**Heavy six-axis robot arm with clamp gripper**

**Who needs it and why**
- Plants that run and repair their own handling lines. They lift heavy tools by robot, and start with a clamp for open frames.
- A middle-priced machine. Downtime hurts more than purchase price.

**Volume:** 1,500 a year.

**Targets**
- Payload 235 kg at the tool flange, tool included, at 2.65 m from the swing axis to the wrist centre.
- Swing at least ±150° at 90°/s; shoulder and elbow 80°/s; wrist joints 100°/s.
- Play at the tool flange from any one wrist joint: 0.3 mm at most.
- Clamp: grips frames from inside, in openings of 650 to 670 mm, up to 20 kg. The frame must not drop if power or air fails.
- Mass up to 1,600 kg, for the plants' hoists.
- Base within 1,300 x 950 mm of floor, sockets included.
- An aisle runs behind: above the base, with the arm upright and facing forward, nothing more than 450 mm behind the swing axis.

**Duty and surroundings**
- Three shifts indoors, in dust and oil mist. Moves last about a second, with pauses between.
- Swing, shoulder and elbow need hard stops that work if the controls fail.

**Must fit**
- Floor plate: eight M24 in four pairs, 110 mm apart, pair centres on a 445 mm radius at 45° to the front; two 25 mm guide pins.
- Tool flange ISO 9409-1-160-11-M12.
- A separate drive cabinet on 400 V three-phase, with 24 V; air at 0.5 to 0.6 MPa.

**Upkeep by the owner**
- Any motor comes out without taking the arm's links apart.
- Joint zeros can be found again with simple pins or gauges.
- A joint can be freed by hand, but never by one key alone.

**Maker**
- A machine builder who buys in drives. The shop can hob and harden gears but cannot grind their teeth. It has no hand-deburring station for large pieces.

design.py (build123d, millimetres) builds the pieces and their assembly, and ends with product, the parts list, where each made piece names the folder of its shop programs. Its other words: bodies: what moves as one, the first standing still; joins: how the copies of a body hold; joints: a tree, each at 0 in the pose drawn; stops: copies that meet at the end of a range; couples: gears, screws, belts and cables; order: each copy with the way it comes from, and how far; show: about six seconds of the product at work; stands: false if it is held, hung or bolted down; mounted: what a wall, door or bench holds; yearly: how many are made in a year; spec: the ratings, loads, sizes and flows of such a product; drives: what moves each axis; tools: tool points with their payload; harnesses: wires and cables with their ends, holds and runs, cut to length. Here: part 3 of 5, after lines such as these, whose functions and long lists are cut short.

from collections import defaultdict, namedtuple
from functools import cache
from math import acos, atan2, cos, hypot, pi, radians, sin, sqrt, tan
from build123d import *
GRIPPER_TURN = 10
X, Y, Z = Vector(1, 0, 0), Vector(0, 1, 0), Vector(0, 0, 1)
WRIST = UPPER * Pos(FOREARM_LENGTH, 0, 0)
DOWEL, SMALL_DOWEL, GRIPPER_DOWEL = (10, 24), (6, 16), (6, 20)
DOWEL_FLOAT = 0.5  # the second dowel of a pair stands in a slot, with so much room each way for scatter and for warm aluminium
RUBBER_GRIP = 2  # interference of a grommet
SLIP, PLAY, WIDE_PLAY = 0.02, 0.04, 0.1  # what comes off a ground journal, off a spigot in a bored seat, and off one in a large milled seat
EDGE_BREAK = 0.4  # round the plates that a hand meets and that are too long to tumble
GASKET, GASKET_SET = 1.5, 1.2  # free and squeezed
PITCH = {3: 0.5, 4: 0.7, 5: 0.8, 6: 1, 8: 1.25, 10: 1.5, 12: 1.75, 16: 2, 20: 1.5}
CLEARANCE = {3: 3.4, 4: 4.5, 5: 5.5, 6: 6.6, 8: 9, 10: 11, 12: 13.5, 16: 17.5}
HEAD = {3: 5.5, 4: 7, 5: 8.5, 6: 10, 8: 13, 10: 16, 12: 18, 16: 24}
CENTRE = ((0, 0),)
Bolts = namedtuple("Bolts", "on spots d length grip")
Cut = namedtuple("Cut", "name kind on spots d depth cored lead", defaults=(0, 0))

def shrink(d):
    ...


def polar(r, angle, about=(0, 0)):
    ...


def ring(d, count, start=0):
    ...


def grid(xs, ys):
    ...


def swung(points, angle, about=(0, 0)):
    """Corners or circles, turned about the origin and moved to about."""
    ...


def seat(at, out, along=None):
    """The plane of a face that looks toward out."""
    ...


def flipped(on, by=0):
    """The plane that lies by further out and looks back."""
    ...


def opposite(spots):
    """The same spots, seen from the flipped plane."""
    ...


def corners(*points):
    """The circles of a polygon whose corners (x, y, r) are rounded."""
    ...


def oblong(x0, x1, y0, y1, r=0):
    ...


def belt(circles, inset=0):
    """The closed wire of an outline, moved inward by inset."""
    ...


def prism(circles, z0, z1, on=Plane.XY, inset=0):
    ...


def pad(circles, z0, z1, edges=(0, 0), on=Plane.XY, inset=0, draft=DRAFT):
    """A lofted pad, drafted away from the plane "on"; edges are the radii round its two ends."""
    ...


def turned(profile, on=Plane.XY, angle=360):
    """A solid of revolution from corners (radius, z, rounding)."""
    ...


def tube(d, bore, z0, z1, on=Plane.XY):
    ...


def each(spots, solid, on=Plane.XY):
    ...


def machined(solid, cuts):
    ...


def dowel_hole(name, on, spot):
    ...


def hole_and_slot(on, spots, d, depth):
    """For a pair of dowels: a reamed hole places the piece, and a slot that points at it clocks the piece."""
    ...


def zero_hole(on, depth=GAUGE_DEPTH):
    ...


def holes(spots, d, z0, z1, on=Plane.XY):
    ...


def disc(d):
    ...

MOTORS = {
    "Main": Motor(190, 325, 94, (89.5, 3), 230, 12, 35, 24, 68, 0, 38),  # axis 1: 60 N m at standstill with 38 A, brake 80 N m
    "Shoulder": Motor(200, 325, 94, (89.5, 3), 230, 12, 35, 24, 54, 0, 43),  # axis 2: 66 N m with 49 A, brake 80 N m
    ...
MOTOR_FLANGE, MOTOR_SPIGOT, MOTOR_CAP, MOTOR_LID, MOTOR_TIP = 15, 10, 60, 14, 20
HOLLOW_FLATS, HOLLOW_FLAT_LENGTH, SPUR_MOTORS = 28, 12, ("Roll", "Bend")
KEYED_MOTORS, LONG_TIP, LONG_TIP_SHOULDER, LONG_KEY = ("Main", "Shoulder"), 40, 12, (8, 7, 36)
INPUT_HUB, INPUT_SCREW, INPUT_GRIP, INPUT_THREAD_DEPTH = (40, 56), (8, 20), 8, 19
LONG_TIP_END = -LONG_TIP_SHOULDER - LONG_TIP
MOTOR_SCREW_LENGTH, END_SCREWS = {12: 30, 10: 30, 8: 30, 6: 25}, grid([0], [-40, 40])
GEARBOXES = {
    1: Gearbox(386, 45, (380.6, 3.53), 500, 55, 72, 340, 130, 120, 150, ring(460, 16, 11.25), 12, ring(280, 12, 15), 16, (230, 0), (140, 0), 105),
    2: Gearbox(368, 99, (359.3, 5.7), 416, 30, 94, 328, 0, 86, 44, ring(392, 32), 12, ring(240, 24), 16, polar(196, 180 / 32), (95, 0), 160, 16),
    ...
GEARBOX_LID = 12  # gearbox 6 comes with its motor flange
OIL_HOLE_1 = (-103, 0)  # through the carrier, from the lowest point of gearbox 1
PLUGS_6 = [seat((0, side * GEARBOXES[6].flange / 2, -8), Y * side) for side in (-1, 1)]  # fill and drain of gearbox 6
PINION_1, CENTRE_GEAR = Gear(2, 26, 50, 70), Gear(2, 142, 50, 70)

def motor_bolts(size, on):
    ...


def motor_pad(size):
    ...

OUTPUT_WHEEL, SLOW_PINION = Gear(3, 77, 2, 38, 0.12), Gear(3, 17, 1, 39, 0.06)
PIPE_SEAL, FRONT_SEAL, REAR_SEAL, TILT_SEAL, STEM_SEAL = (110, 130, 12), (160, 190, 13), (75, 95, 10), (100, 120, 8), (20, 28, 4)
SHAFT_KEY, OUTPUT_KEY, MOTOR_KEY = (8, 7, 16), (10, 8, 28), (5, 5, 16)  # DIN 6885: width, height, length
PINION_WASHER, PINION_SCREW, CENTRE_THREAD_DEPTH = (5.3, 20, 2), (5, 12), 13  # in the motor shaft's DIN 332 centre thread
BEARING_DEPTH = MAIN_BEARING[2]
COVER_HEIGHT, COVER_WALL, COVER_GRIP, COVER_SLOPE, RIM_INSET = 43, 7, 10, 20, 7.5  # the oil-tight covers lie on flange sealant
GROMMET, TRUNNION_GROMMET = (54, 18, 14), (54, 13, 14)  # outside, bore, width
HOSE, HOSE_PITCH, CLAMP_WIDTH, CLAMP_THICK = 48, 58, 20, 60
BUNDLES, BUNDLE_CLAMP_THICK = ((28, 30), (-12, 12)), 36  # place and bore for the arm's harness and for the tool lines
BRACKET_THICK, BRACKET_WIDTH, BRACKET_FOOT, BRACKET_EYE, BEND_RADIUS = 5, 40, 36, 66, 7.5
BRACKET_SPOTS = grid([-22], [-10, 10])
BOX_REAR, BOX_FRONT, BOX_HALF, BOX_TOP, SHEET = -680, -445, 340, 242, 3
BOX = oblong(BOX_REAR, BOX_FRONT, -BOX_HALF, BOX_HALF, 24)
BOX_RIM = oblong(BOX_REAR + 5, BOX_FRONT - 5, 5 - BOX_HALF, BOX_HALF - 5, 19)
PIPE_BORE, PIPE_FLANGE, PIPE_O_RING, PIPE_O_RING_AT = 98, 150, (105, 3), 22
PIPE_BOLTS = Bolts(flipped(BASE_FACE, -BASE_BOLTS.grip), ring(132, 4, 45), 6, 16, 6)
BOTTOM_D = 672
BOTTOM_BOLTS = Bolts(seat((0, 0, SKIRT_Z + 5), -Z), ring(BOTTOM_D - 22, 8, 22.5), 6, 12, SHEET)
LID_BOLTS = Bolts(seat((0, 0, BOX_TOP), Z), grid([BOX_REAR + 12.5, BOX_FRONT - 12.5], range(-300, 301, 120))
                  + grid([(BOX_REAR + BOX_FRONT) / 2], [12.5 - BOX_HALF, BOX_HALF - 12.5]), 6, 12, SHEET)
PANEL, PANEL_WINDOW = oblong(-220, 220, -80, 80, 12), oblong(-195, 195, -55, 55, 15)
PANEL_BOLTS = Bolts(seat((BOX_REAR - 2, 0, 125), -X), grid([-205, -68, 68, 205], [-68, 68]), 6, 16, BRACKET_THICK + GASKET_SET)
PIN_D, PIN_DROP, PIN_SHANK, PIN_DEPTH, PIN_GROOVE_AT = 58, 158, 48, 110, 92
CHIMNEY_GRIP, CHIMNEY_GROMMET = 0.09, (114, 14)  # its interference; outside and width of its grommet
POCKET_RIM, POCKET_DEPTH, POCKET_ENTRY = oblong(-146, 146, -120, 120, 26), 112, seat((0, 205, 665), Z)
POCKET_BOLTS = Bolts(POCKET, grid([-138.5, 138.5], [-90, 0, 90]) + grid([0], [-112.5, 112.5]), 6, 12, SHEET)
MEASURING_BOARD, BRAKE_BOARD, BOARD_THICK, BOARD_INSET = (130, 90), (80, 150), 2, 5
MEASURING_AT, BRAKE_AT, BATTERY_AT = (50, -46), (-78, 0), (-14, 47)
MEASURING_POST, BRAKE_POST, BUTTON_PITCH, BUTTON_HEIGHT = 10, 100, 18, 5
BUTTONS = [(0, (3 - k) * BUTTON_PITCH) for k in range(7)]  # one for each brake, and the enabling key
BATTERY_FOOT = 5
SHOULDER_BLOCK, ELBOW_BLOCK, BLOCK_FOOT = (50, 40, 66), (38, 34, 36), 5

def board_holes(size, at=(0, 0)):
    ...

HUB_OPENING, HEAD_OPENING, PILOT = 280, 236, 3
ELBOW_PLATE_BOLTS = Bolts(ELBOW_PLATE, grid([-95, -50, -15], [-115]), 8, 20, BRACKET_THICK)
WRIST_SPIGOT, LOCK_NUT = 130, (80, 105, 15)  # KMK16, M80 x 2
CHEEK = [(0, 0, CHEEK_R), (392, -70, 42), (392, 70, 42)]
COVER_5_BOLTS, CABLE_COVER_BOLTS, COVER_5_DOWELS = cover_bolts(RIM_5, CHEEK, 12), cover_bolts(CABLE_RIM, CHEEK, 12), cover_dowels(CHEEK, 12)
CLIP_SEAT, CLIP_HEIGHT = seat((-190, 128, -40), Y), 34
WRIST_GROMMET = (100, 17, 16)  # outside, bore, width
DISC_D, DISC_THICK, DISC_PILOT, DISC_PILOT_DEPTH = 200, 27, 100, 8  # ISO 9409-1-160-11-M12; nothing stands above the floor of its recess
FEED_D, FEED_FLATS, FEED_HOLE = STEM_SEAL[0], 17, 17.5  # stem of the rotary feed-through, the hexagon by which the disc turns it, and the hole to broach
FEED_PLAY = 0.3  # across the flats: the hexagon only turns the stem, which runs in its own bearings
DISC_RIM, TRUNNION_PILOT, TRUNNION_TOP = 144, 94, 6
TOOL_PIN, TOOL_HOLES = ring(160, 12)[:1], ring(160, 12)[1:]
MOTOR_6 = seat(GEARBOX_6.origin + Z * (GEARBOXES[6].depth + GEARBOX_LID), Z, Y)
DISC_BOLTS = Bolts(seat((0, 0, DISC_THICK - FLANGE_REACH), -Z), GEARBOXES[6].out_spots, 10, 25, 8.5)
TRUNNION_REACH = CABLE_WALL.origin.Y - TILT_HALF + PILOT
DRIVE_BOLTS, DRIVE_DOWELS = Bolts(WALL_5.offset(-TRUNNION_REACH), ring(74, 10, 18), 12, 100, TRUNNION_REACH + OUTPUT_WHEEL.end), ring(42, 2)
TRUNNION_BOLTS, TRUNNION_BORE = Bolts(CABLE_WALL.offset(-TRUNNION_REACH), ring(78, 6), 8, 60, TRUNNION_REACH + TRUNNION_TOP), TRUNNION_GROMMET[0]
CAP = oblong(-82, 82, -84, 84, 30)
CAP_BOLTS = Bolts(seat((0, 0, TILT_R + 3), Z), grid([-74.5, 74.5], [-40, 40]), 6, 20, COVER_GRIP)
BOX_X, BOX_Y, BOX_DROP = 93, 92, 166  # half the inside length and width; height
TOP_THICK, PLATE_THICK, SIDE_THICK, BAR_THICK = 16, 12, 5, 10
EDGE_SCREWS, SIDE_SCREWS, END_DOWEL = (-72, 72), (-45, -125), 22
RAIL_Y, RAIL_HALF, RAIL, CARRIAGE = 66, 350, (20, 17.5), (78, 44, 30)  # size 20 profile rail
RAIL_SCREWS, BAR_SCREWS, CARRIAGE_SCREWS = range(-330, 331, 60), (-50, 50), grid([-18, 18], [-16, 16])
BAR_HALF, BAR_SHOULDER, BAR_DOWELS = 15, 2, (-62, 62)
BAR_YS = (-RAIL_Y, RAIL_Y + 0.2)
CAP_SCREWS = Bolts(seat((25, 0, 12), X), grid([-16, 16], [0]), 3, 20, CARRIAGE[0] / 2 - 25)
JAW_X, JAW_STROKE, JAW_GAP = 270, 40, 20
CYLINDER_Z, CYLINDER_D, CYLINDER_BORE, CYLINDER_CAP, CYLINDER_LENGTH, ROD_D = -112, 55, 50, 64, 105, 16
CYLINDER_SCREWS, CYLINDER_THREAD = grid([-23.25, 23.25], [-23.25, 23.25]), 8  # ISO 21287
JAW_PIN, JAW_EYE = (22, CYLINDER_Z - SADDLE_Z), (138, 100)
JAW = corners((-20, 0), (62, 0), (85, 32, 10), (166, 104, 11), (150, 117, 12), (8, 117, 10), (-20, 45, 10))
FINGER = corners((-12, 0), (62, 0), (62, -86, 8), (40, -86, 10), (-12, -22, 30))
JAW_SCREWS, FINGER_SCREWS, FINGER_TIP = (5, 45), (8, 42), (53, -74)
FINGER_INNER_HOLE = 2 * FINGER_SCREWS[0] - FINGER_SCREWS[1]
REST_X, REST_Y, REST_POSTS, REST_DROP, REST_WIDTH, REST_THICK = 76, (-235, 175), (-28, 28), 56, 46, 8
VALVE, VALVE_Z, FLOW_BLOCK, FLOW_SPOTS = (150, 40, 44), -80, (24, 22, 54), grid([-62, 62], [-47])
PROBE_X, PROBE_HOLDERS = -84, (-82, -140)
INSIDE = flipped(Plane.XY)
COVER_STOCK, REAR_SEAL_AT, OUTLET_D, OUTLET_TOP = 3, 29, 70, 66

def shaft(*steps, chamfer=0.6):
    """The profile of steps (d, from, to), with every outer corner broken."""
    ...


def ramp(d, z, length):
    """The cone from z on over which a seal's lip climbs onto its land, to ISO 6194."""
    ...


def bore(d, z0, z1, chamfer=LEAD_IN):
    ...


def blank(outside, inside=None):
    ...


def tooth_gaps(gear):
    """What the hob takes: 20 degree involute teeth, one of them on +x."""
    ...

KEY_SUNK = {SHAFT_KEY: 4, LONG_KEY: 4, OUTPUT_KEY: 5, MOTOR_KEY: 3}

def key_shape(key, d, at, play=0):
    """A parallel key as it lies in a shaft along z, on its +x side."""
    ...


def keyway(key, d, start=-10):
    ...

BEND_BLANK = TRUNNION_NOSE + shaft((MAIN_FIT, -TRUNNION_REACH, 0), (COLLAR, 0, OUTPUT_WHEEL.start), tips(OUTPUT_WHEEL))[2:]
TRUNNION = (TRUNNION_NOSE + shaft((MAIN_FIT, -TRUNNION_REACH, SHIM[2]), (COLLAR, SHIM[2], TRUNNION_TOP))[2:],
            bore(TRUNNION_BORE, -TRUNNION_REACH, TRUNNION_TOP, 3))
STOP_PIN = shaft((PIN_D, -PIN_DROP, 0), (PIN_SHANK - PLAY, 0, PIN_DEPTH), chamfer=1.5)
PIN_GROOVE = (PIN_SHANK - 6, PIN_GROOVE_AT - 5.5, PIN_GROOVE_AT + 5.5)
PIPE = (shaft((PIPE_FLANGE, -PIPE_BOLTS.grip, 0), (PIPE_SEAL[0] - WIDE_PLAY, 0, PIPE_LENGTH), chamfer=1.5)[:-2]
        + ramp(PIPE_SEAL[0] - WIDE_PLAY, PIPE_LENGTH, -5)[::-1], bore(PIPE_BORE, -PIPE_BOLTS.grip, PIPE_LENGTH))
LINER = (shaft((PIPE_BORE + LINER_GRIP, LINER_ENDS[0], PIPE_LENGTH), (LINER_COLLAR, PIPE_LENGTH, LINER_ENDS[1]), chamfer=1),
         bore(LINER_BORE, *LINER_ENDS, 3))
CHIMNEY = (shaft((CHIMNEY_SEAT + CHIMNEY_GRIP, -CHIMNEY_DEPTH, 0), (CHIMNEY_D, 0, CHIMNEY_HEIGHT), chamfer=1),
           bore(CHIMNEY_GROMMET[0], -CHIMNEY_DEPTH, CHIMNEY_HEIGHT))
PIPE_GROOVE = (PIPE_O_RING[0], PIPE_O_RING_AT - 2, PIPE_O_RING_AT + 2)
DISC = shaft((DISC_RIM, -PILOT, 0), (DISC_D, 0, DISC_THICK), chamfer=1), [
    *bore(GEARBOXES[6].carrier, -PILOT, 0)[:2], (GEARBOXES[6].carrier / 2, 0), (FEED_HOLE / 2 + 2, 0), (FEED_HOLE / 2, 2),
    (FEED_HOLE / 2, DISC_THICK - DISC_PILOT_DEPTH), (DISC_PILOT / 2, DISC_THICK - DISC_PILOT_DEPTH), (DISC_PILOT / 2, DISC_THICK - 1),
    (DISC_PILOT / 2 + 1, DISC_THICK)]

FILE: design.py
BEND_WHEEL_CUTS = [Cut("screws", "drill", flipped(Plane.XY, -TRUNNION_REACH), DRIVE_BOLTS.spots, CLEARANCE[12], DRIVE_BOLTS.grip + 1),
                   Cut("dowels", "ream", flipped(Plane.XY, -TRUNNION_REACH), DRIVE_DOWELS, 10, 13)]
TRUNNION_CUTS = [Cut("screws", "drill", Plane.XY.offset(TRUNNION_TOP), TRUNNION_BOLTS.spots, CLEARANCE[8], TRUNNION_BOLTS.grip + 1)]
PIPE_CUTS = [Cut("screws", "drill", flipped(Plane.XY, -PIPE_BOLTS.grip), PIPE_BOLTS.spots, CLEARANCE[6], PIPE_BOLTS.grip + 1)]
TOOL_FACE = Plane.XY.offset(DISC_THICK)
DISC_CUTS = [Cut("tool screws", "tap", TOOL_FACE, TOOL_HOLES, 12, DISC_THICK + 4), Cut("tool pin", "ream", TOOL_FACE, TOOL_PIN, 12, 14),
             Cut("counterbores", "spot", TOOL_FACE.offset(-DISC_PILOT_DEPTH), DISC_BOLTS.spots, 18, DISC_THICK - DISC_PILOT_DEPTH - DISC_BOLTS.grip),
             Cut("gearbox screws", "drill", Plane.XY.offset(DISC_BOLTS.grip), DISC_BOLTS.spots, CLEARANCE[DISC_BOLTS.d], DISC_BOLTS.grip + 1)]
DISC_PINS = [dowel_hole("gearbox dowel", INSIDE, GEARBOXES[6].out_pin), zero_hole(seat((DISC_D / 2, 0, 10), X))]


def make_bend_wheel():
    with BuildPart() as wheel:
        add(machined(blank(BEND_BLANK), BEND_WHEEL_CUTS))
        add(tooth_gaps(OUTPUT_WHEEL), mode=Mode.SUBTRACT)
    return wheel.part


def make_cable_trunnion():
    with BuildPart() as trunnion:
        add(machined(blank(*TRUNNION), TRUNNION_CUTS))
    return trunnion.part

def make_cable_pipe():
    with BuildPart() as pipe:
        add(machined(blank(*PIPE), PIPE_CUTS))
        add(tube(PIPE_FLANGE, *PIPE_GROOVE), mode=Mode.SUBTRACT)
    return pipe.part


def make_pipe_liner():
    with BuildPart() as liner:
        add(blank(*LINER))
    return liner.part


def make_cable_guard():
    with BuildPart() as guard:
        add(blank(*CHIMNEY))
    return guard.part


def make_turning_disc():
    with BuildPart() as part:
        add(machined(blank(*DISC), DISC_CUTS + DISC_PINS))
        add(hexagon(FEED_FLATS, 0, DISC_THICK), mode=Mode.SUBTRACT)
    return part.part


def make_stop_pin():
    with BuildPart() as pin:
        add(blank(STOP_PIN))
        add(tube(PIN_D, *PIN_GROOVE), mode=Mode.SUBTRACT)
    return pin.part


# ================================================================ sheet and plate
def plate(outline, thick, drilled=(), windows=(), cuts=(), broken=False):
    """A flat piece on z = 0. drilled: pairs of spots and a diameter; broken: its outline is chamfered on both faces."""
    with BuildPart() as part:
        with BuildSketch():
            add(Face(belt(outline)))
            for spots, d in drilled:
                with Locations(*spots):
                    Circle(d / 2, mode=Mode.SUBTRACT)
            for window in windows:
                add(Face(belt(window)), mode=Mode.SUBTRACT)
        extrude(amount=thick)
        if broken:
            chamfer([edge for face in part.faces().filter_by(Plane.XY) for edge in face.outer_wire().edges()], EDGE_BREAK)
        add(machined(part.part, cuts), mode=Mode.REPLACE)
    return part.part


def angle_plate(foot, upright, y0, y1):
    """A foot that ends at x = 0 and an upright drawn from x = BEND_TOP, joined from y0 to y1 by a square bend."""
    outer = BEND_RADIUS + BRACKET_THICK
    with BuildPart() as part:
        add(foot)
        add(turned([(BEND_RADIUS, -y1), (outer, -y1), (outer, -y0), (BEND_RADIUS, -y0)], seat((0, 0, outer), -Y, -Z), 90))
        add(seat((outer, 0, 0), -X, Z) * upright)
    return part.part


def through_threads(thick, *groups):
    return [Cut("threads", "tap", Plane.XY.offset(thick), spots, d, thick + 2.5 * PITCH[d]) for spots, d in groups]


POWER_AT, EARTH_AT, POWER_SCREWS, PANEL_SOCKETS = (-100, 0), (-175, 20), grid([-52, 52], [-17.5, 17.5]), (*grid([30, 90, 150], [0]), (120, -36))
PANEL_CUTS = through_threads(BRACKET_THICK, (tuple((POWER_AT[0] + x, y) for x, y in POWER_SCREWS), 4), (PANEL_SOCKETS, 20), ((EARTH_AT,), 6))
DRAIN = 10
BUTTON_WINDOW = [(BRAKE_AT[0], y, 10) for _, y in (BUTTONS[-1], BUTTONS[0])]
GUARD, GUARD_THICK, KEY_HOLE = [(0, -54, 24), (0, 54, 24)], 8, 14  # each key lies 6 deep in a well of its own
GUARD_BOLTS = Bolts(Plane.XY, grid([-17, 17], [-45, 45]), 4, 12, GUARD_THICK + GASKET_SET)
GUARD_CUTS = [Cut(name, "drill", Plane.XY.offset(GUARD_THICK), spots, d, GUARD_THICK + 1)
              for name, spots, d in (("screws", GUARD_BOLTS.spots, CLEARANCE[4]), ("key wells", BUTTONS, KEY_HOLE))]
POCKET_COVER_CUTS = through_threads(SHEET, (swung(GUARD_BOLTS.spots, 0, BRAKE_AT), 4))
BEND_TOP = BEND_RADIUS + BRACKET_THICK
ELBOW_PLATE_SPAN, ELBOW_HOLDER, ELBOW_COUPLING = (-100, 85), (304, -55), (152, -5)
COUPLING_THREAD, COUPLING_NUT, GLAND_LENGTH = 50, 6, 92  # M50 x 1.5


def make_base_cover():
    return plate(BOX, SHEET, [(LID_BOLTS.spots, CLEARANCE[6])], broken=True)


def make_bottom_plate():
    return plate(disc(BOTTOM_D), SHEET, [(BOTTOM_BOLTS.spots, CLEARANCE[6]), (CENTRE, DRAIN)])


def make_connector_plate():
    return plate(PANEL, BRACKET_THICK, [(PANEL_BOLTS.spots, CLEARANCE[6])], [oblong(POWER_AT[0] - 42, POWER_AT[0] + 42, -24, 24, 4)], PANEL_CUTS,
                 broken=True)


def make_pocket_cover():
    return plate(oblong(-149, 149, -121, 121, 26), SHEET, [(POCKET_BOLTS.spots, CLEARANCE[6])], [BUTTON_WINDOW], POCKET_COVER_CUTS)


def make_key_guard():
    return plate(GUARD, GUARD_THICK, cuts=GUARD_CUTS)


def gasket(outline, bolts):
    return plate(outline, GASKET, [(bolts.spots, CLEARANCE[bolts.d])], [[(x, y, r - 2 * RIM_INSET) for x, y, r in outline]])


def make_pocket_gasket():
    return gasket(POCKET_RIM, POCKET_BOLTS)


def make_lid_gasket():
    return gasket(BOX_RIM, LID_BOLTS)


def make_panel_gasket():
    return plate(PANEL, GASKET, [(PANEL_BOLTS.spots, CLEARANCE[6])], [PANEL_WINDOW])


def make_cheek_gasket():
    return gasket(CHEEK, CABLE_COVER_BOLTS)


def make_cap_gasket():
    return gasket(CAP, CAP_BOLTS)


def make_hose_bracket():
    half = BRACKET_WIDTH / 2
    foot = plate(corners((0, -half), (0, half), (-BRACKET_FOOT, half, 6), (-BRACKET_FOOT, -half, 6)), BRACKET_THICK, [(BRACKET_SPOTS, CLEARANCE[6])])
    upright = plate(corners((BEND_TOP, half), (BEND_TOP, -half), (BRACKET_EYE + 44, -half, 10), (BRACKET_EYE + 44, half, 10)), BRACKET_THICK,
                    [([(BRACKET_EYE, 0)], CLEARANCE[8])])
    return angle_plate(foot, upright, -half, half)


def make_elbow_plate():
    top, low = ELBOW_PLATE_SPAN
    foot = plate(corners((0, top), (0, low), (-70, low, 15), (-112, -60, 15), (-112, -130, 10), (-4, -130, 6), (-4, top)), BRACKET_THICK,
                 [(ELBOW_PLATE_BOLTS.spots, CLEARANCE[8])])
    ears = corners((BEND_TOP, low), (BEND_TOP, top), (232, top, 10), (244, -118, 10), (368, -118, 45), (368, 6, 45), (252, 6, 10), (252, 34, 10),
                   (302, 34, 18), (302, low, 18))
    return angle_plate(foot, plate(ears, BRACKET_THICK, [([ELBOW_HOLDER], OUTLET_D), ([ELBOW_COUPLING], COUPLING_THREAD + 0.5)]), top, low)


def board(size):
    return plate(oblong(-size[0] / 2, size[0] / 2, -size[1] / 2, size[1] / 2), BOARD_THICK, [(board_holes(size), 3.2)])


def make_measuring_board():
    return board(MEASURING_BOARD)


def make_brake_board():
    return board(BRAKE_BOARD)


# ================================================================ gripper
def edge_threads(half, thick, out, spots, d):
    return [Cut("edge threads", "tap", seat(side * out * half + Z * thick / 2, side * out), grid(spots, [0]), d, 2.5 * d) for side in (-1, 1)]


BOX_PLAN = oblong(-BOX_X, BOX_X, -BOX_Y, BOX_Y)
TOP_FACE, TOP_PILOT = Plane.XY.offset(TOP_THICK), 5
TOP_WINDOW = Cut("window for the tool lines", "bore", TOP_FACE.offset(TOP_PILOT), CENTRE, 60, TOP_THICK + TOP_PILOT + 0.5)
TOP_CUTS = [Cut("flange screws", "drill", TOP_FACE, TOOL_HOLES, CLEARANCE[12], TOP_THICK + 1),
            Cut("flange pin", "ream", TOP_FACE, TOOL_PIN, 12, TOP_THICK + 1),
            *[Cut("dowels", "ream", seat(side * BOX_X + Z * TOP_THICK / 2, side, Z.cross(side)), [(END_DOWEL, 0)], GRIPPER_DOWEL[0], 9) for side in (X, -X)],
            *edge_threads(BOX_X, TOP_THICK, X, EDGE_SCREWS, 8)]
POST_SPOTS = grid([-REST_X, REST_X], REST_POSTS)
FLOOR_CUTS = [Cut("post screws", "drill", TOP_FACE, POST_SPOTS, CLEARANCE[6], TOP_THICK + 1),
              Cut("rail bar screws", "drill", TOP_FACE, grid(BAR_SCREWS, BAR_YS), CLEARANCE[8], TOP_THICK + 1),
              Cut("rail bar dowels", "ream", TOP_FACE, grid(BAR_DOWELS, BAR_YS), GRIPPER_DOWEL[0], TOP_THICK + 1),
              *edge_threads(BOX_X, TOP_THICK, X, EDGE_SCREWS, 8)]
END_CUTS = [*edge_threads(BOX_Y, PLATE_THICK, X, SIDE_SCREWS, 5),
            Cut("dowel", "ream", Plane.XY.offset(PLATE_THICK), [(END_DOWEL, -TOP_THICK / 2)], GRIPPER_DOWEL[0], PLATE_THICK + 1)]
RAIL_SEAT = Cut("rail seat", "rebate", INSIDE, ((-RAIL_HALF, -RAIL[0] / 2), (RAIL_HALF, BAR_HALF)), 8, BAR_SHOULDER)
RAIL_BAR_THREADS = through_threads(BAR_THICK, (grid(RAIL_SCREWS, [0]), 5), (grid(BAR_SCREWS, [0]), 8))
RAIL_BAR_CUTS = [RAIL_SEAT, *hole_and_slot(INSIDE, grid(BAR_DOWELS, [0]), GRIPPER_DOWEL[0], BAR_THICK + 0.5)]
JAW_CUTS = [Cut("foot threads", "tap", seat((0, 0, PLATE_THICK / 2), -Y), grid(JAW_SCREWS, [0]), 6, 16),
            Cut("pin hole", "ream", Plane.XY.offset(PLATE_THICK), (JAW_PIN,), 12, PLATE_THICK + 1)]
FINGER_CUTS = [Cut("head threads", "tap", seat((0, 0, JAW_GAP / 2), Y), grid(FINGER_SCREWS, [0]), 10, 22),
               *through_threads(JAW_GAP, ((FINGER_TIP,), 8))]
REST_POST, REST_BAR = shaft((16, 0, REST_DROP)), oblong(-REST_WIDTH / 2, REST_WIDTH / 2, *REST_Y, 6)
REST_CUTS = through_threads(REST_THICK, (grid([0], [*REST_POSTS, REST_Y[0] + 15]), 6))
FLOW_SCREWS, VALVE_SCREWS = grid([0], [-18, 18]), grid([-66, 66], [0])


def shifted(spots, by):
    return tuple((x + by[0], y + by[1]) for x, y in spots)


def make_gripper_top():
    with BuildPart() as top:
        add(prism(BOX_PLAN, 0, TOP_THICK))
        add(blank([(DISC_PILOT / 2 - WIDE_PLAY / 2, TOP_THICK), *shaft((DISC_PILOT - WIDE_PLAY, 0, TOP_THICK + TOP_PILOT))[2:]]))
        add(machined(top.part, [TOP_WINDOW, *TOP_CUTS]), mode=Mode.REPLACE)
    return top.part


def make_gripper_floor():
    return plate(BOX_PLAN, TOP_THICK, cuts=FLOOR_CUTS)


END_HOLES = [Cut("screws", "drill", Plane.XY.offset(PLATE_THICK), spots, CLEARANCE[d], PLATE_THICK + 1) for spots, d in (
    (grid(EDGE_SCREWS, [-TOP_THICK / 2, TOP_THICK / 2 - BOX_DROP]), 8), (shifted(CYLINDER_SCREWS, (0, CYLINDER_Z)), CYLINDER_THREAD),
    *((shifted(FLOW_SCREWS, spot), 5) for spot in FLOW_SPOTS))]
SADDLE_HOLES = [Cut("screws", "drill", Plane.XY.offset(PLATE_THICK), spots, CLEARANCE[d], PLATE_THICK + 1) for spots, d in (
    (shifted(CARRIAGE_SCREWS, (0, -RAIL_Y)) + shifted(CARRIAGE_SCREWS, (0, RAIL_Y)), 5),
    (grid(JAW_SCREWS, [-(JAW_GAP + PLATE_THICK) / 2, (JAW_GAP + PLATE_THICK) / 2]), 6), (grid([FINGER_INNER_HOLE, *FINGER_SCREWS], [0]), 10))]


def make_gripper_end():
    return plate(oblong(-BOX_Y, BOX_Y, -BOX_DROP, 0), PLATE_THICK, [(FLOW_SPOTS, 16)], cuts=[*END_CUTS, *END_HOLES])


def side_plate(drilled=(), windows=()):
    middle = BOX_X + PLATE_THICK / 2
    return plate(oblong(-BOX_X - PLATE_THICK, BOX_X + PLATE_THICK, -BOX_DROP, 0, 2), SIDE_THICK,
                 [(grid([-middle, middle], SIDE_SCREWS), CLEARANCE[5]), *drilled], windows)


def make_gripper_side():
    return side_plate()


def make_valve_plate():
    return side_plate([(shifted(VALVE_SCREWS, (0, VALVE_Z)), CLEARANCE[5]), (grid([PROBE_X], PROBE_HOLDERS), CLEARANCE[4])],
                      [oblong(-56, 56, VALVE_Z - 14, VALVE_Z + 14, 5)])


def make_rail_bar():
    with BuildPart() as bar:
        add(prism(oblong(-RAIL_HALF, RAIL_HALF, -BAR_HALF, BAR_HALF), -BAR_SHOULDER, BAR_THICK))
        add(machined(bar.part, RAIL_BAR_CUTS + RAIL_BAR_THREADS), mode=Mode.REPLACE)
    return bar.part


def make_jaw_saddle():
    half = RAIL_Y + CARRIAGE[1] / 2 + 2
    return plate(corners((-28, -half, 4), (28, -half, 4), (62, -30, 10), (62, 30, 10), (28, half, 4), (-28, half, 4), (-46, 20, 10), (-46, -20, 10)),
                 PLATE_THICK, cuts=SADDLE_HOLES)


def make_jaw_plate():
    return plate(JAW, PLATE_THICK, [([JAW_EYE], 13)], cuts=JAW_CUTS)


def make_finger():
    return plate(FINGER, JAW_GAP, cuts=FINGER_CUTS)


def make_rest_post():
    with BuildPart() as post:
        add(blank(REST_POST, [(CLEARANCE[6] / 2, 0), (CLEARANCE[6] / 2, REST_DROP)]))
    return post.part


def make_rest_bar():
    return plate(REST_BAR, REST_THICK, cuts=REST_CUTS, broken=True)


def make_rest_tie():
    return plate(oblong(-REST_X - 20, REST_X + 20, -14, 14, 4), SIDE_THICK, [(grid([-REST_X, REST_X], [0]), CLEARANCE[6])])


# ================================================================ bought parts
def unit(solids, less=()):
    with BuildPart() as part:
        add(list(solids))
        if less:
            add(list(less), mode=Mode.SUBTRACT)
    return part.part


def hexagon(flats, z0, z1):
    return prism(corners(*ring(flats / cos(radians(30)), 6)), z0, z1)


def make_screw(d, length):
    return unit([blank([(d / 2, -length), (d / 2, 0), (HEAD[d] / 2, 0), (HEAD[d] / 2, 0.9 * d), (HEAD[d] / 2 - 0.1 * d, d)])],
                [hexagon(0.8 * d, 0.45 * d, d)])


def make_earthing_screw():
    return unit([make_screw(6, 12), tube(12, 6, 0, 1.2)])


def make_set_screw(d, length):
    return unit([tube(d, 0, -length, 0)], [hexagon(d / 2, -d / 2, 0)])


def make_post(length):
    return unit([hexagon(5.5, 0, length), tube(3, 0, -6, 0)], [tube(3, 0, length - 6, length)])


def make_nut(d, flats, body, height):
    return unit([hexagon(flats, 0, body), blank([(0.47 * flats, body), (0.4 * flats, height)])], [tube(d, 0, 0, height)])


def make_earth_stud():
    return unit([tube(6, 0, -14, 20), hexagon(13, 0, 6)])


def make_dowel(d, length):
    return unit([blank(shaft((d, 0, length)))])


def make_key(key):
    return unit([key_shape(key, 2 * KEY_SUNK[key], 0)])


def make_o_ring(d, cord):
    with BuildPart() as part:
        Torus((d + cord) / 2, cord / 2)
    return part.part


def make_seal(size):
    """Open toward the oil on z = 0; the lip is under the shaft's size and the case over the bore's."""
    d, outer, width = size
    skin = min(2.5, (outer - d) / 8)
    return unit([tube(outer + 0.3, d - 0.6, 0, width)], [tube(outer - 2 * skin, d + 2 * skin, 0, width - 1.2 * skin)])


def make_race(size, outer):
    """A taper roller bearing's inner or outer ring; they part on a cone that widens upward."""
    d, big, width = size
    low, high = (d + 0.35 * (big - d)) / 2, (d + 0.6 * (big - d)) / 2
    edge, gap = (big / 2, 0.03) if outer else (d / 2, 0)
    return unit([turned([(edge, 0), (low + gap, 0), (high + gap, width), (edge, width)])])


def make_washer(size):
    return unit([tube(size[1], size[0], 0, size[2])])


def make_lock_nut():
    d, outer, width = LOCK_NUT
    return unit([tube(outer, d, 0, width)], [Rot(0, 0, a) * prism(oblong(outer / 2 - 3.5, outer, -4, 4), 0, width) for a in range(0, 360, 90)])


def make_oil_plug():
    return unit([tube(20, 0, -12, 0), tube(25, 0, 0, 4)], [hexagon(10, -3, 4)])


def make_drain_elbow():
    outlet = seat((0, 0, 18), -X)
    return unit([tube(20, 0, -12, 0), hexagon(24, 0, 8), tube(20, 0, 8, 28), tube(18, 0, 0, 24, outlet)], [tube(8, 0, -12, 22), tube(7, 0, 0, 24, outlet)])


def make_block(size):
    """A damper on its bonded steel foot, with a well for the screw."""
    length, thick, height = size
    return unit([pad(oblong(-length / 2, length / 2, -thick / 2, thick / 2, 3), 0, height, (0, 2), draft=0)],
                [tube(CLEARANCE[8], 0, 0, BLOCK_FOOT), tube(HEAD[8] + 1, 0, BLOCK_FOOT, height)])


def make_buffer(d, height, stud, reach):
    return unit([turned([(0, 0), (d / 2, 0), (d / 2, height, 4), (0, height)]), tube(stud, 0, -reach, 0)])


def make_hose_clamp():
    side = seat((0, 0, 0), -Y)
    return unit([prism(oblong(-HOSE_PITCH, HOSE_PITCH, 0, CLAMP_THICK, 26), -CLAMP_WIDTH / 2, CLAMP_WIDTH / 2, side)],
                [*holes(grid([-HOSE_PITCH / 2, HOSE_PITCH / 2], [CLAMP_THICK / 2]), HOSE, -20, 20, side), tube(8, 0, 0, 22)])


def make_bundle_clamp():
    side = seat((0, 0, 0), -Y)
    return unit([prism(oblong(-30, 47, 0, BUNDLE_CLAMP_THICK, 10), -CLAMP_WIDTH / 2, CLAMP_WIDTH / 2, side)],
                [*(hole for x, d in BUNDLES for hole in holes([(x, BUNDLE_CLAMP_THICK / 2)], d, -20, 20, side)), tube(8, 0, 0, 22)])


def make_top_clamp():
    return unit([make_hose_clamp(), tube(12, 0, -15, 4)])


def make_hose_holder():
    return unit([tube(OUTLET_D + RUBBER_GRIP, HOSE, -14, 0), tube(OUTLET_D + 26, HOSE, 0, 8)])


def make_tool_coupling():
    return unit([tube(COUPLING_THREAD + 12, 0, -14, -BRACKET_THICK), tube(COUPLING_THREAD, 0, -BRACKET_THICK, 16)])


def make_coupling_nut():
    return unit([hexagon(60, 0, COUPLING_NUT)], [tube(COUPLING_THREAD, 0, 0, COUPLING_NUT)])


def make_conduit_gland():
    """A hood over the two plugs, whose far end grips and seals the conduit."""
    return unit([blank(shaft((COUPLING_THREAD + 8, 0, GLAND_LENGTH), chamfer=2))], [tube(COUPLING_THREAD, 0, 0, 12), tube(HOSE - 2, 0, 12, GLAND_LENGTH)])


def make_grommet(size=GROMMET):
    return unit([tube(size[0] + RUBBER_GRIP, size[1], 0, size[2])])


def make_trunnion_grommet():
    return make_grommet(TRUNNION_GROMMET)


def make_wrist_grommet():
    return make_grommet(WRIST_GROMMET)


def make_guard_grommet():
    """Its two holes lie under those of the deck clamp."""
    bores = [hole for k, (_, d) in enumerate(BUNDLES) for hole in holes([bundle_clamp(1, k)["at"][:2]], d, 0, CHIMNEY_GROMMET[1])]
    return unit([tube(CHIMNEY_GROMMET[0] + RUBBER_GRIP, 0, 0, CHIMNEY_GROMMET[1])], bores)


def make_cable_clip():
    eye = seat((0, 0, CLIP_HEIGHT), X)
    return unit([tube(6, 0, -9, 0), hexagon(12, 0, CLIP_HEIGHT - 8), tube(22, 0, -7, 7, eye)], [tube(14, 0, -8, 8, eye)])


def make_power_socket():
    return unit([prism(oblong(-58, 58, -28, 28, 5), 0, 4), prism(oblong(-41.5, 41.5, -23.5, 23.5, 4), -16, 28)],
                [*holes(POWER_SCREWS, CLEARANCE[4], 0, 4), prism(oblong(-37, 37, -19, 19, 3), 12, 28)])


def make_panel_socket(d):
    return unit([tube(20, 0, -16, 0), hexagon(27, 0, 6), tube(d, 0, 6, 24)], [tube(d - 4, 0, 12, 24)])


def make_battery():
    return unit([prism(oblong(-14, 14, -46, 46, 4), 0, BATTERY_FOOT), prism(oblong(-18, 18, -30, 30, 4), 3, 24)],
                holes(grid([0], [-40, 40]), CLEARANCE[4], 0, BATTERY_FOOT))


def make_button_membrane():
    tip = BRAKE_POST + BOARD_THICK + BUTTON_HEIGHT + 0.7 - POCKET_DEPTH - GASKET_SET - SHEET
    with BuildPart() as membrane:
        add(plate(GUARD, GASKET, [(GUARD_BOLTS.spots, CLEARANCE[4])]))
        with Locations(*BUTTONS):  # a key over each button, and its pip
            add([tube(9, 0, GASKET, GASKET + 1.5), tube(6, 0, tip, 0)])
    return membrane.part


def motor_bays(size):
    """Where the winding, the brake and the resolver lie along the motor."""
    length = MOTORS[size].length
    return (MOTOR_FLANGE + 10, length - 82), (length - 62, length - 32), (length - 28, length - 10)


def motor_sockets(size):
    """Mouth and way out of the power socket and of the signal socket."""
    m = MOTORS[size]
    if size == "Bend":
        return [(Vector(-35, y, m.length), Z) for y in (-18, 18)]
    if size == "Turn":
        return [(Vector(m.side / 2 + 10, side * 10, m.length + 9), Y * side) for side in (-1, 1)]  # right under the motor cap
    return [(Vector(m.side / 2 + 12, y, m.length - {"Elbow": 140, "Roll": 100}.get(size, MOTOR_CAP / 2)), X) for y in (-24, 24)]


def o_ring_groove(spigot, o_ring, z):
    return tube(spigot + 2, o_ring[0], z - 0.63 * o_ring[1], z + 0.63 * o_ring[1])


def make_motor_housing(size):
    m, (winding, brake, resolver) = MOTORS[size], motor_bays(size)
    half, notch = m.side / 2, m.circle / sqrt(8) - HEAD[m.screw] / 2 - 2.5
    quarter = [(half, notch, 4), (notch, notch, HEAD[m.screw] / 2), (notch, half, 4)]
    section = corners(*[(*polar(hypot(x, y), atan2(y, x) * 180 / pi + turn), r) for turn in range(0, 360, 90) for x, y, r in quarter])
    with BuildPart() as housing:
        add(prism(motor_pad(size), 0, MOTOR_FLANGE))
        add(prism(section, MOTOR_FLANGE, m.length - MOTOR_CAP, inset=2))
        add(pad(section, m.length - MOTOR_CAP, m.length, (0, 3), draft=0))
        add(blank([*shaft((m.spigot - PLAY, -MOTOR_SPIGOT, 0))[:2], (m.spigot / 2 - PLAY / 2, 0)]))
        if size == "Turn":
            add(prism(oblong(half - 14, half + 20, -10, 10, 2), m.length - 10, m.length + 17))
        flute = prism(oblong(half - 5, half, -0.45 * notch, 0.45 * notch), MOTOR_FLANGE + 15, m.length - MOTOR_CAP - 12)
        rooms = [tube(0.84 * m.side, 0, winding[0] - 6, winding[1] + 4), tube(0.76 * m.side, 0, brake[0] - 2, brake[1] + 2),
                 tube(m.shaft + 30, 0, brake[1], resolver[1] + 3),
                 tube(m.shaft + 24, 0, 3, brake[0]), tube(m.shaft + 0.1, 0, -MOTOR_SPIGOT, 3)]
        if m.bore:
            rooms.append(tube(m.bore, 0, 0, m.length))
        if size in ("Roll", "Turn"):
            rooms += holes(END_SCREWS, 4, m.length - 8, m.length)
        add([*(Rot(0, 0, a) * flute for a in range(0, 360, 90)), *rooms, *holes(ring(m.circle, 4, 45), CLEARANCE[m.screw], 0, MOTOR_FLANGE),
             o_ring_groove(m.spigot, m.o_ring, -MOTOR_SPIGOT / 2)], mode=Mode.SUBTRACT)
        if size in ("Main", "Shoulder", "Elbow"):  # the end cover's seam, and its four sunk screws
            seam, spots = m.length - MOTOR_LID, grid([14 - notch, notch - 14], [14 - notch, notch - 14])
            add(prism(section, seam - 1.5, seam, inset=-1) - prism(section, seam - 1.5, seam, inset=1.5), mode=Mode.SUBTRACT)
            add([*each(spots, tube(HEAD[6] + 3, HEAD[6], m.length - 6, m.length)), *each(spots, hexagon(5, m.length - 3, m.length))], mode=Mode.SUBTRACT)
        if size not in ("Bend", "Turn"):
            add([tube(d, 0, -19, 0, seat(mouth, out)) for (mouth, out), d in zip(motor_sockets(size), (40 if size in ("Main", "Shoulder") else 26, 15))])
    return housing.part


def make_motor_winding(size):
    return unit([tube(0.84 * MOTORS[size].side, 0.52 * MOTORS[size].side, *motor_bays(size)[0])])


def make_motor_brake(size):
    m, (z0, z1) = MOTORS[size], motor_bays(size)[1]
    return unit([tube(0.76 * m.side, m.shaft + 4, z0, z1)], [tube(0.62 * m.side + 2, 0, z0 + 5.7, z0 + 10.3)])


def make_motor_resolver(size):
    return unit([tube(MOTORS[size].shaft + 30, MOTORS[size].shaft + 1, *motor_bays(size)[2])])


def make_motor_bearing(size):
    return unit([tube(MOTORS[size].shaft + 24, MOTORS[size].shaft + 0.05, 0, 13)])


def motor_tip(size):
    """End, shoulder and key of the shaft's tip."""
    reach = MOTORS[size].reach
    return (LONG_TIP_END, -LONG_TIP_SHOULDER, LONG_KEY) if size in KEYED_MOTORS else (-reach, MOTOR_TIP - reach, MOTOR_KEY)


def centre_thread(size):
    """Diameter, mouth and end of the thread in the shaft's tip."""
    tip = motor_tip(size)[0]
    return (INPUT_SCREW[0], tip, tip + INPUT_THREAD_DEPTH) if size in KEYED_MOTORS else (PINION_SCREW[0], tip, tip + CENTRE_THREAD_DEPTH)


def shaft_flats(z):
    """What the two flats take off a hollow shaft that ends at z."""
    return [Rot(0, 0, turn) * prism(oblong(HOLLOW_FLATS / 2, HOLLOW_FLATS / 2 + 2, -8, 8), z, z + HOLLOW_FLAT_LENGTH) for turn in (0, 180)]


def make_motor_rotor(size):
    m, (winding, brake, resolver) = MOTORS[size], motor_bays(size)
    tip, step, key = motor_tip(size)
    with BuildPart() as rotor:
        add([tube(m.tip, 0, tip, step), tube(m.shaft, 0, step, resolver[1]), tube(0.52 * m.side - 2, 0, *winding),
             tube(0.62 * m.side, 0, brake[0] + 6, brake[0] + 10)])
        if m.bore:
            add([tube(m.bore, 0, -m.reach, m.length), *shaft_flats(-m.reach)], mode=Mode.SUBTRACT)
        else:
            add(key_shape(key, m.tip, (tip + step) / 2))
        if size in SPUR_MOTORS + KEYED_MOTORS:
            add(holes(CENTRE, *centre_thread(size)), mode=Mode.SUBTRACT)
    return rotor.part


def make_fan_cowl():
    """Draws air through the grille and blows it along the motor."""
    outlets = [Rot(0, 0, a) * prism(oblong(80.5, 88, -25, 25, 2), 0, 6) for a in range(0, 360, 45)]
    return unit([turned([(0, 0), (96, 0), (96, 66, 16), (0, 66)])],
                [tube(150, 0, 56, 66), tube(142, 0, 50, 56), tube(184, 0, 6, 50), *outlets, *holes(END_SCREWS, CLEARANCE[4], 0, 6)])


def make_fan_grille():
    return unit([tube(150, 0, 0, 11)], [tube(d + 8, d, 7, 11) for d in range(44, 140, 18)])


def gearbox_bays(axis):
    """Where the two cycloid discs and the planet wheels lie, from the case's mounting face."""
    g = GEARBOXES[axis]
    return (gearbox_thread(axis) + 4 - g.out, g.depth - 28), (g.depth - 17, g.depth - 2)


def gearbox_thread(axis):
    return 20 if axis == 6 else 29


def pin_slot(spot, z0, z1):
    """The spigot centres a gearbox, and its dowel only clocks it: the gearbox is ordered with a pin slot that points at its axis"""
    heading = atan2(spot[1], spot[0]) * 180 / pi
    return prism([(*polar(side * DOWEL_FLOAT, heading, spot), (DOWEL[0] + SLIP) / 2) for side in (-1, 1)], z0, z1)


def make_gearbox_case(axis):
    g = GEARBOXES[axis]
    top, nose = g.depth + GEARBOX_LID * (axis == 6), g.carrier / 2 + g.nose_wall
    outside = [(nose, PILOT + 2 - g.out), (nose, -g.thick), (g.flange / 2, -g.thick), (g.flange / 2, 0), (g.spigot / 2 - WIDE_PLAY / 2, 0),
               *shaft((g.spigot - WIDE_PLAY, 0, top))[2:]]
    less = [tube(g.carrier, 0, -g.out, g.depth), o_ring_groove(g.spigot, g.o_ring, 10), *holes(g.case_spots, CLEARANCE[g.case_screw], -g.thick, 0),
            pin_slot(*opposite([g.case_pin]), -g.thick, 0)]
    if axis == 6:
        less += [tube(MOTORS["Turn"].spigot, 0, g.depth, top), *holes(ring(MOTORS["Turn"].circle, 4, 45), 6, g.depth, top),
                 *(tube(d, 0, -depth, 0, on) for on in PLUGS_6 for d, depth in ((10, 12), (6, 40)))]
    return unit([blank(outside)], less)

def make_gearbox_carrier(axis):
    g, (discs, planets) = GEARBOXES[axis], gearbox_bays(axis)
    crank = g.carrier / 10
    race = [tube(g.bore + 12.1, 0, 3.95, 16.05)] if axis == 1 else []
    pilot = [tube(g.carrier - SLIP, g.bore, -g.out, PILOT - g.out)] if axis == 6 else []  # ground, to centre the turning disc
    oil_hole = holes([OIL_HOLE_1], 14, -g.out, discs[0]) if axis == 1 else []
    seal_rooms = [tube(STEM_SEAL[1], 0, -g.out, STEM_SEAL[2] - g.out), tube(g.sun + 2, 0, planets[0] - STEM_SEAL[2] - 2, g.depth)] if axis == 6 else []
    hub_room = [tube(INPUT_HUB[0] + 4, 0, planets[0] - 17, planets[0])] if axis == 2 else []
    disc_room = tube(g.carrier + 1, 2 * g.cranks - crank - 24, *discs)
    if not g.bore:
        disc_room -= holes(ring(2 * g.cranks, 3, 60), crank - 4, *discs)  # three posts pass through the discs, between the cranks
    return unit([tube(g.carrier - WIDE_PLAY, g.bore, -g.out, planets[0] - 1), *pilot],
                [*race, disc_room, *holes(ring(2 * g.cranks, 3), crank, discs[0], g.depth),
                 *holes(g.out_spots, g.out_screw, -g.out, gearbox_thread(axis) - g.out), *oil_hole, *seal_rooms, *hub_room,
                 pin_slot(g.out_pin, -g.out, DOWEL[1] / 2 + 2 - g.out)])


def make_cycloid_disc(axis):
    g, (discs, _) = GEARBOXES[axis], gearbox_bays(axis)
    thick, crank = (discs[1] - discs[0]) / 2 - 0.3, g.carrier / 10
    return unit([Pos(1.5, 0, 0) * tube(g.carrier - 4, 2 * g.cranks - crank - 16, 0, thick)], holes(ring(2 * g.cranks, 6), crank, 0, thick))


def make_gearbox_crank(axis):
    g, (discs, planets) = GEARBOXES[axis], gearbox_bays(axis)
    return unit([tube(g.carrier / 10, 0, discs[0], planets[0]), tube(2 * g.cranks - g.sun - 1, 0, *planets)])


def make_gearbox_pinion(axis, size):
    d = PINION_1.module * PINION_1.teeth - 1 if axis == 1 else GEARBOXES[axis].sun
    m = MOTORS[size]
    if size in KEYED_MOTORS:
        mouth, tip, screw_d = m.reach - LONG_TIP_SHOULDER, m.reach + LONG_TIP_END, INPUT_SCREW[0]
        nose, floor = mouth - INPUT_HUB[1], tip - 1
        return unit([tube(d, 0, 0, MOTOR_TIP), blank(shaft((INPUT_HUB[0], nose, mouth), chamfer=1))],
                    [blank([((m.tip + SLIP) / 2, floor), *bore(m.tip + SLIP, floor, mouth)[2:]]), keyway(LONG_KEY, m.tip, floor),
                     tube(CLEARANCE[screw_d], 0, nose, floor), tube(HEAD[screw_d] + 2, 0, nose, tip - INPUT_GRIP)])
    wheel = tube(d, m.tip - shrink(m.tip), 0, MOTOR_TIP)
    if m.bore:
        return unit([wheel, tube(d, STEM_SEAL[1], -STEM_SEAL[2], 0), *shaft_flats(0)])
    return unit([wheel], [keyway(MOTOR_KEY, m.tip, 0)])


def make_centre_gear():
    g, planets = GEARBOXES[1], gearbox_bays(1)[1]
    return unit([tube(g.bore + 12, 0, 4, 16), tube(g.bore - 0.1, 0, 0, planets[0] - 0.9), tube(g.sun, 0, planets[0] - 0.9, CENTRE_GEAR.start),
                 tube(CENTRE_GEAR.module * CENTRE_GEAR.teeth, 0, CENTRE_GEAR.start, CENTRE_GEAR.end)],
                [tube(PIPE_SEAL[0] + 4, 0, 0, CENTRE_GEAR.end)])


FEED_HEXAGON = DISC_BOLTS.on.origin.Z - MOTOR_6.origin.Z - MOTORS["Turn"].length
FEED_END, FEED_PORTS = FEED_HEXAGON - DISC_THICK + DISC_PILOT_DEPTH + 1, [(14, y, 9) for y in (-38, 38)]


def make_feed_stator():
    return unit([prism(oblong(-12, 14, -48, 48, 3), 0, 16), tube(50, 0, 0, 38)],
                [tube(FEED_D + 0.05, 0, 0, 34), tube(30.1, 0, 9.9, 30.1), *holes(END_SCREWS, CLEARANCE[4], 0, 16)])


def make_feed_rotor():
    stem = blank([*ramp(FEED_D, FEED_HEXAGON - 2, 2.6), (FEED_D / 2, 30)])
    return unit([stem, Rot(0, 0, 90) * hexagon(FEED_FLATS - FEED_PLAY, FEED_END, FEED_HEXAGON - 2), tube(30, 0, 10, 30)])


def make_rail():
    spots = grid(RAIL_SCREWS, [0])
    return unit([prism(oblong(-RAIL_HALF, RAIL_HALF, -RAIL[0] / 2, RAIL[0] / 2), 0, RAIL[1])],
                [*holes(spots, 6, 0, 9), *holes(spots, 9.5, 9, RAIL[1]),
                 *[prism(oblong(-RAIL_HALF, RAIL_HALF, y - 2, y + 2), 8, 13) for y in (-RAIL[0] / 2, RAIL[0] / 2)]])


def make_carriage(x0, x1, tapped_top=False):
    """A length of the carriage's section: its block, an end cap or a wiper."""
    half = RAIL[0] / 2 + 0.04
    tapped_holes = holes(CARRIAGE_SCREWS, 5, CARRIAGE[2] - 10, CARRIAGE[2]) + holes(CAP_SCREWS.spots, 3, -50, 0, CAP_SCREWS.on)
    slot = [prism(oblong(x0, x1, -w, w), z0, z1) for w, z0, z1 in ((half, 0, 8.04), (half - 2, 8, 13), (half, 12.96, RAIL[1] + 0.04))]
    return unit([prism(oblong(x0, x1, -CARRIAGE[1] / 2, CARRIAGE[1] / 2), 4.6, CARRIAGE[2] - 0.6 * (not tapped_top))],
                [*slot, *tapped_holes, *holes(CAP_SCREWS.spots, CLEARANCE[3], 0, 20, CAP_SCREWS.on)])


CYLINDER_PORTS = (18, CYLINDER_LENGTH - 10)


def make_cylinder_barrel():
    half = CYLINDER_CAP / 2
    cap = oblong(-half, half, -half, half, 8)
    return unit([prism(cap, 0, 26), tube(CYLINDER_D, 0, 26, CYLINDER_LENGTH - 20), prism(cap, CYLINDER_LENGTH - 20, CYLINDER_LENGTH)],
                [tube(CYLINDER_BORE, 0, 30, 30 + JAW_STROKE + 15), tube(ROD_D + 0.08, 0, 30, CYLINDER_LENGTH),
                 *holes(CYLINDER_SCREWS, CYLINDER_THREAD, 0, 16)])


def make_cylinder_rod():
    eye = JAW_X + JAW_PIN[0] - BOX_X - PLATE_THICK
    pin = seat((0, 0, eye), X)
    return unit([tube(CYLINDER_BORE - 0.1, 0, 30 + JAW_STROKE, 45 + JAW_STROKE), tube(ROD_D, 0, 45 + JAW_STROKE, eye - 8),
                 tube(30, 0, -JAW_GAP / 2, JAW_GAP / 2, pin)], [tube(12, 0, -JAW_GAP, JAW_GAP, pin)])


def make_valve():
    length, depth, height = VALVE
    coils = [prism(oblong(x - 8, x + 8, -height / 2 - 8, height / 2 + 4, 2), 6, depth + 5) for x in (-40, -20, 0, 20, 40)]
    return unit([prism(oblong(-length / 2, length / 2, -height / 2, height / 2, 4), 0, depth), *coils], holes(VALVE_SCREWS, 5, 0, 14))


def make_flow_block():
    reach, width, height = FLOW_BLOCK
    knob = each(FLOW_SCREWS[1:], blank(shaft((16, reach - 1, 2 * reach), chamfer=1)))
    return unit([prism(oblong(-width / 2, width / 2, -height / 2, height / 2, 5), 0, reach), *knob], holes(FLOW_SCREWS, 5, 0, 12))


def make_regulator():
    return unit([hexagon(13, 0, 6), blank(shaft((8, 6, 10), (14, 10, 22)))])


def make_probe():
    """A plunger switch that feels the work against the rest bars; y is up, z points away from the plate."""
    stem, foot = seat((0, 0, 22), Y), -BOX_DROP - REST_DROP + 4
    return unit([tube(9, 0, foot, PROBE_HOLDERS[0] + 22, stem), prism(oblong(-62, 6, -10, 10, 4), foot, foot + 6, stem),
                 prism(oblong(-62, -26, -10, 10, 4), foot - 18, foot, stem)])


def make_probe_holder():
    return unit([prism(oblong(-8, 8, -7, 7, 2), 0, 32)], [tube(9, 0, -10, 10, seat((0, 0, 22), Y)), tube(4, 0, 0, 10)])


# ================================================================ fitting, step by step
PLACES, BODIES, ORDER, JOINS, SCREW_SIZES = defaultdict(list), defaultdict(list), [], [], set()


def fit(name, body, *places):
    """Gives a piece more copies on a body, and returns their names."""
    names = [f"{name}-{len(PLACES[name]) + k + 1}" for k in range(len(places))]
    PLACES[name] += places
    BODIES[body] += names
    return names


def place_of(copy):
    name, _, number = copy.rpartition("-")
    return PLACES[name][int(number) - 1]


def at(link, on, z=0, spot=(0, 0)):
    return link * on.location * Pos(*spot, z)


def point(place, local=(0, 0, 0)):
    return [round(v, 3) for v in (place * Pos(*local)).position]


def way(place, local=Z):
    return [round(v, 6) for v in (place * Pos(*local)).position - place.position]


def put(names, side, travel):
    """A step of the order; side is a direction, or a place whose z axis gives it."""
    ORDER.append({"put": names, "from": way(side) if isinstance(side, Location) else list(side), "travel": travel})
    return names


def group(name, first):
    """Builds the steps from first on aside."""
    ORDER[first:] = [{"group": name, "steps": ORDER[first:]}]
    return [f"@{name}"]


def screw(link, bolts, body):
    SCREW_SIZES.add((bolts.d, bolts.length))
    return put(fit(f"Screw M{bolts.d}x{bolts.length}", body, *[at(link, bolts.on, bolts.grip, spot) for spot in bolts.spots]), at(link, bolts.on),
               bolts.length + 5)


def screw_sheet(link, bolts, body):
    """These screws cut through the paint of a sheet, and so earth it."""
    return put(fit("Earthing screw", body, *[at(link, bolts.on, bolts.grip, spot) for spot in bolts.spots]), at(link, bolts.on), bolts.length + 5)


def mount(name, body, place, travel=60):
    """One copy that comes in along its own z axis."""
    return put(fit(name, body, place), place, travel)[0]


def press(first, second):
    JOINS.append([first, second, "press"])


def dowel(link, on, spot, body, seat_copy):
    press(mount("Dowel", body, at(link, on, -DOWEL[1] / 2, spot), 30), seat_copy)


def gearbox(axis, place, case_body, carrier_body):
    """The parts of a cycloidal gearbox with its O-ring, as a group."""
    g, (discs, _), name, first = GEARBOXES[axis], gearbox_bays(axis), f"Gearbox {axis}", len(ORDER)
    inner = place * Rot(0, 0, GRIPPER_TURN * (axis == 6))
    put(fit(f"{name} case", case_body, place) + fit(f"{name} carrier", carrier_body, inner)
        + fit(f"{name} cycloid disc", carrier_body, inner * Pos(0, 0, discs[0]), inner * Pos(0, 0, sum(discs) / 2 + 0.3) * Rot(0, 0, 180))
        + fit(f"{name} crank", carrier_body, *[inner * Pos(*spot) for spot in ring(2 * g.cranks, 3)])
        + (fit("Centre gear", "centre gear", place) if axis == 1 else []), place, 100)
    mount(f"{name} O-ring", case_body, place * Pos(0, 0, 10), 100)
    if axis == 6:
        press(mount("Stem seal", carrier_body, at(inner, flipped(Plane.XY, STEM_SEAL[2] - g.out)), 20), f"{name} carrier-1")
        for on in PLUGS_6:
            mount("Gearbox plug", case_body, at(place, on, -0.5), 20)
    return group(f"gearbox {axis}", first)


def motor(axis, size, link, on, body, pinion=None):
    """A motor gets its O-ring and its keyed pinion on the bench, and is then screwed to its seat."""
    m, place, first = MOTORS[size], at(link, on), len(ORDER)
    turn = Rot(0, 0, -pinion[1]) if pinion else Rot(0, 0, 0)
    put([copy for part in ("housing", "winding", "brake", "resolver")
         for copy in fit(f"{size} motor {part}", body, place)] + fit(f"{size} motor rotor", f"rotor {axis}", place * turn)
        + fit(f"{size} motor bearing", body, place * Pos(0, 0, 3), place * Pos(0, 0, motor_bays(size)[0][1] + 4.5)), place, 100)
    put(fit("Large motor O-ring" if m.spigot > 80 else "Small motor O-ring", body, place * Pos(0, 0, -MOTOR_SPIGOT / 2)), way(place, -Z), 80)
    wheel = fit("Motor pinion", f"rotor {axis}", pinion[0]) if pinion else fit(f"Gearbox {axis} pinion", f"rotor {axis}", place * Pos(0, 0, -m.reach))
    put(wheel, way(place, -Z), LONG_TIP + 10)
    if size in KEYED_MOTORS:
        screw(place, Bolts(flipped(Plane.XY, LONG_TIP_END), CENTRE, *INPUT_SCREW, INPUT_GRIP), f"rotor {axis}")
    else:
        press(wheel[0], BODIES[f"rotor {axis}"][0])  # shrunk on at 180 C, with no force on the motor
    if pinion:
        shaft_end = flipped(Plane.XY, -m.reach)
        mount("Pinion washer", f"rotor {axis}", at(place, shaft_end), 20)
        screw(place, Bolts(shaft_end, CENTRE, *PINION_SCREW, PINION_WASHER[2]), f"rotor {axis}")
    if m.bore:
        press(put(fit("Stem seal", f"rotor {axis}", place * Pos(0, 0, -m.reach - STEM_SEAL[2])), way(place, -Z), 20)[0], wheel[0])
    put(group(f"motor {axis}", first), place, 400)
    screw(link, motor_bolts(size, on), body)


def forearm_bearing(name, place):
    cup, cone = put(fit(f"{name} outer ring", "arm housing", place) + fit(f"{name} inner ring", "forearm", place), place, 150)
    press(cup, "Arm housing-1")
    press(cone, "Forearm-1")


def trunnion(name, wall, shimmed=False):
    """Its cone is warmed, and slid on over the seal's land at the bench."""
    place, first = at(WRIST, wall), len(ORDER)
    journal = mount(name, "tilt body", place)
    if shimmed:
        put(fit("Shim pack", "tilt body", place), way(place, -Z), 60)
    press(put(fit("Main bearing inner ring", "tilt body", at(WRIST, wall, -BEARING_DEPTH)), way(place, -Z), 60)[0], journal)
    put(group(name.lower(), first), place, 120)
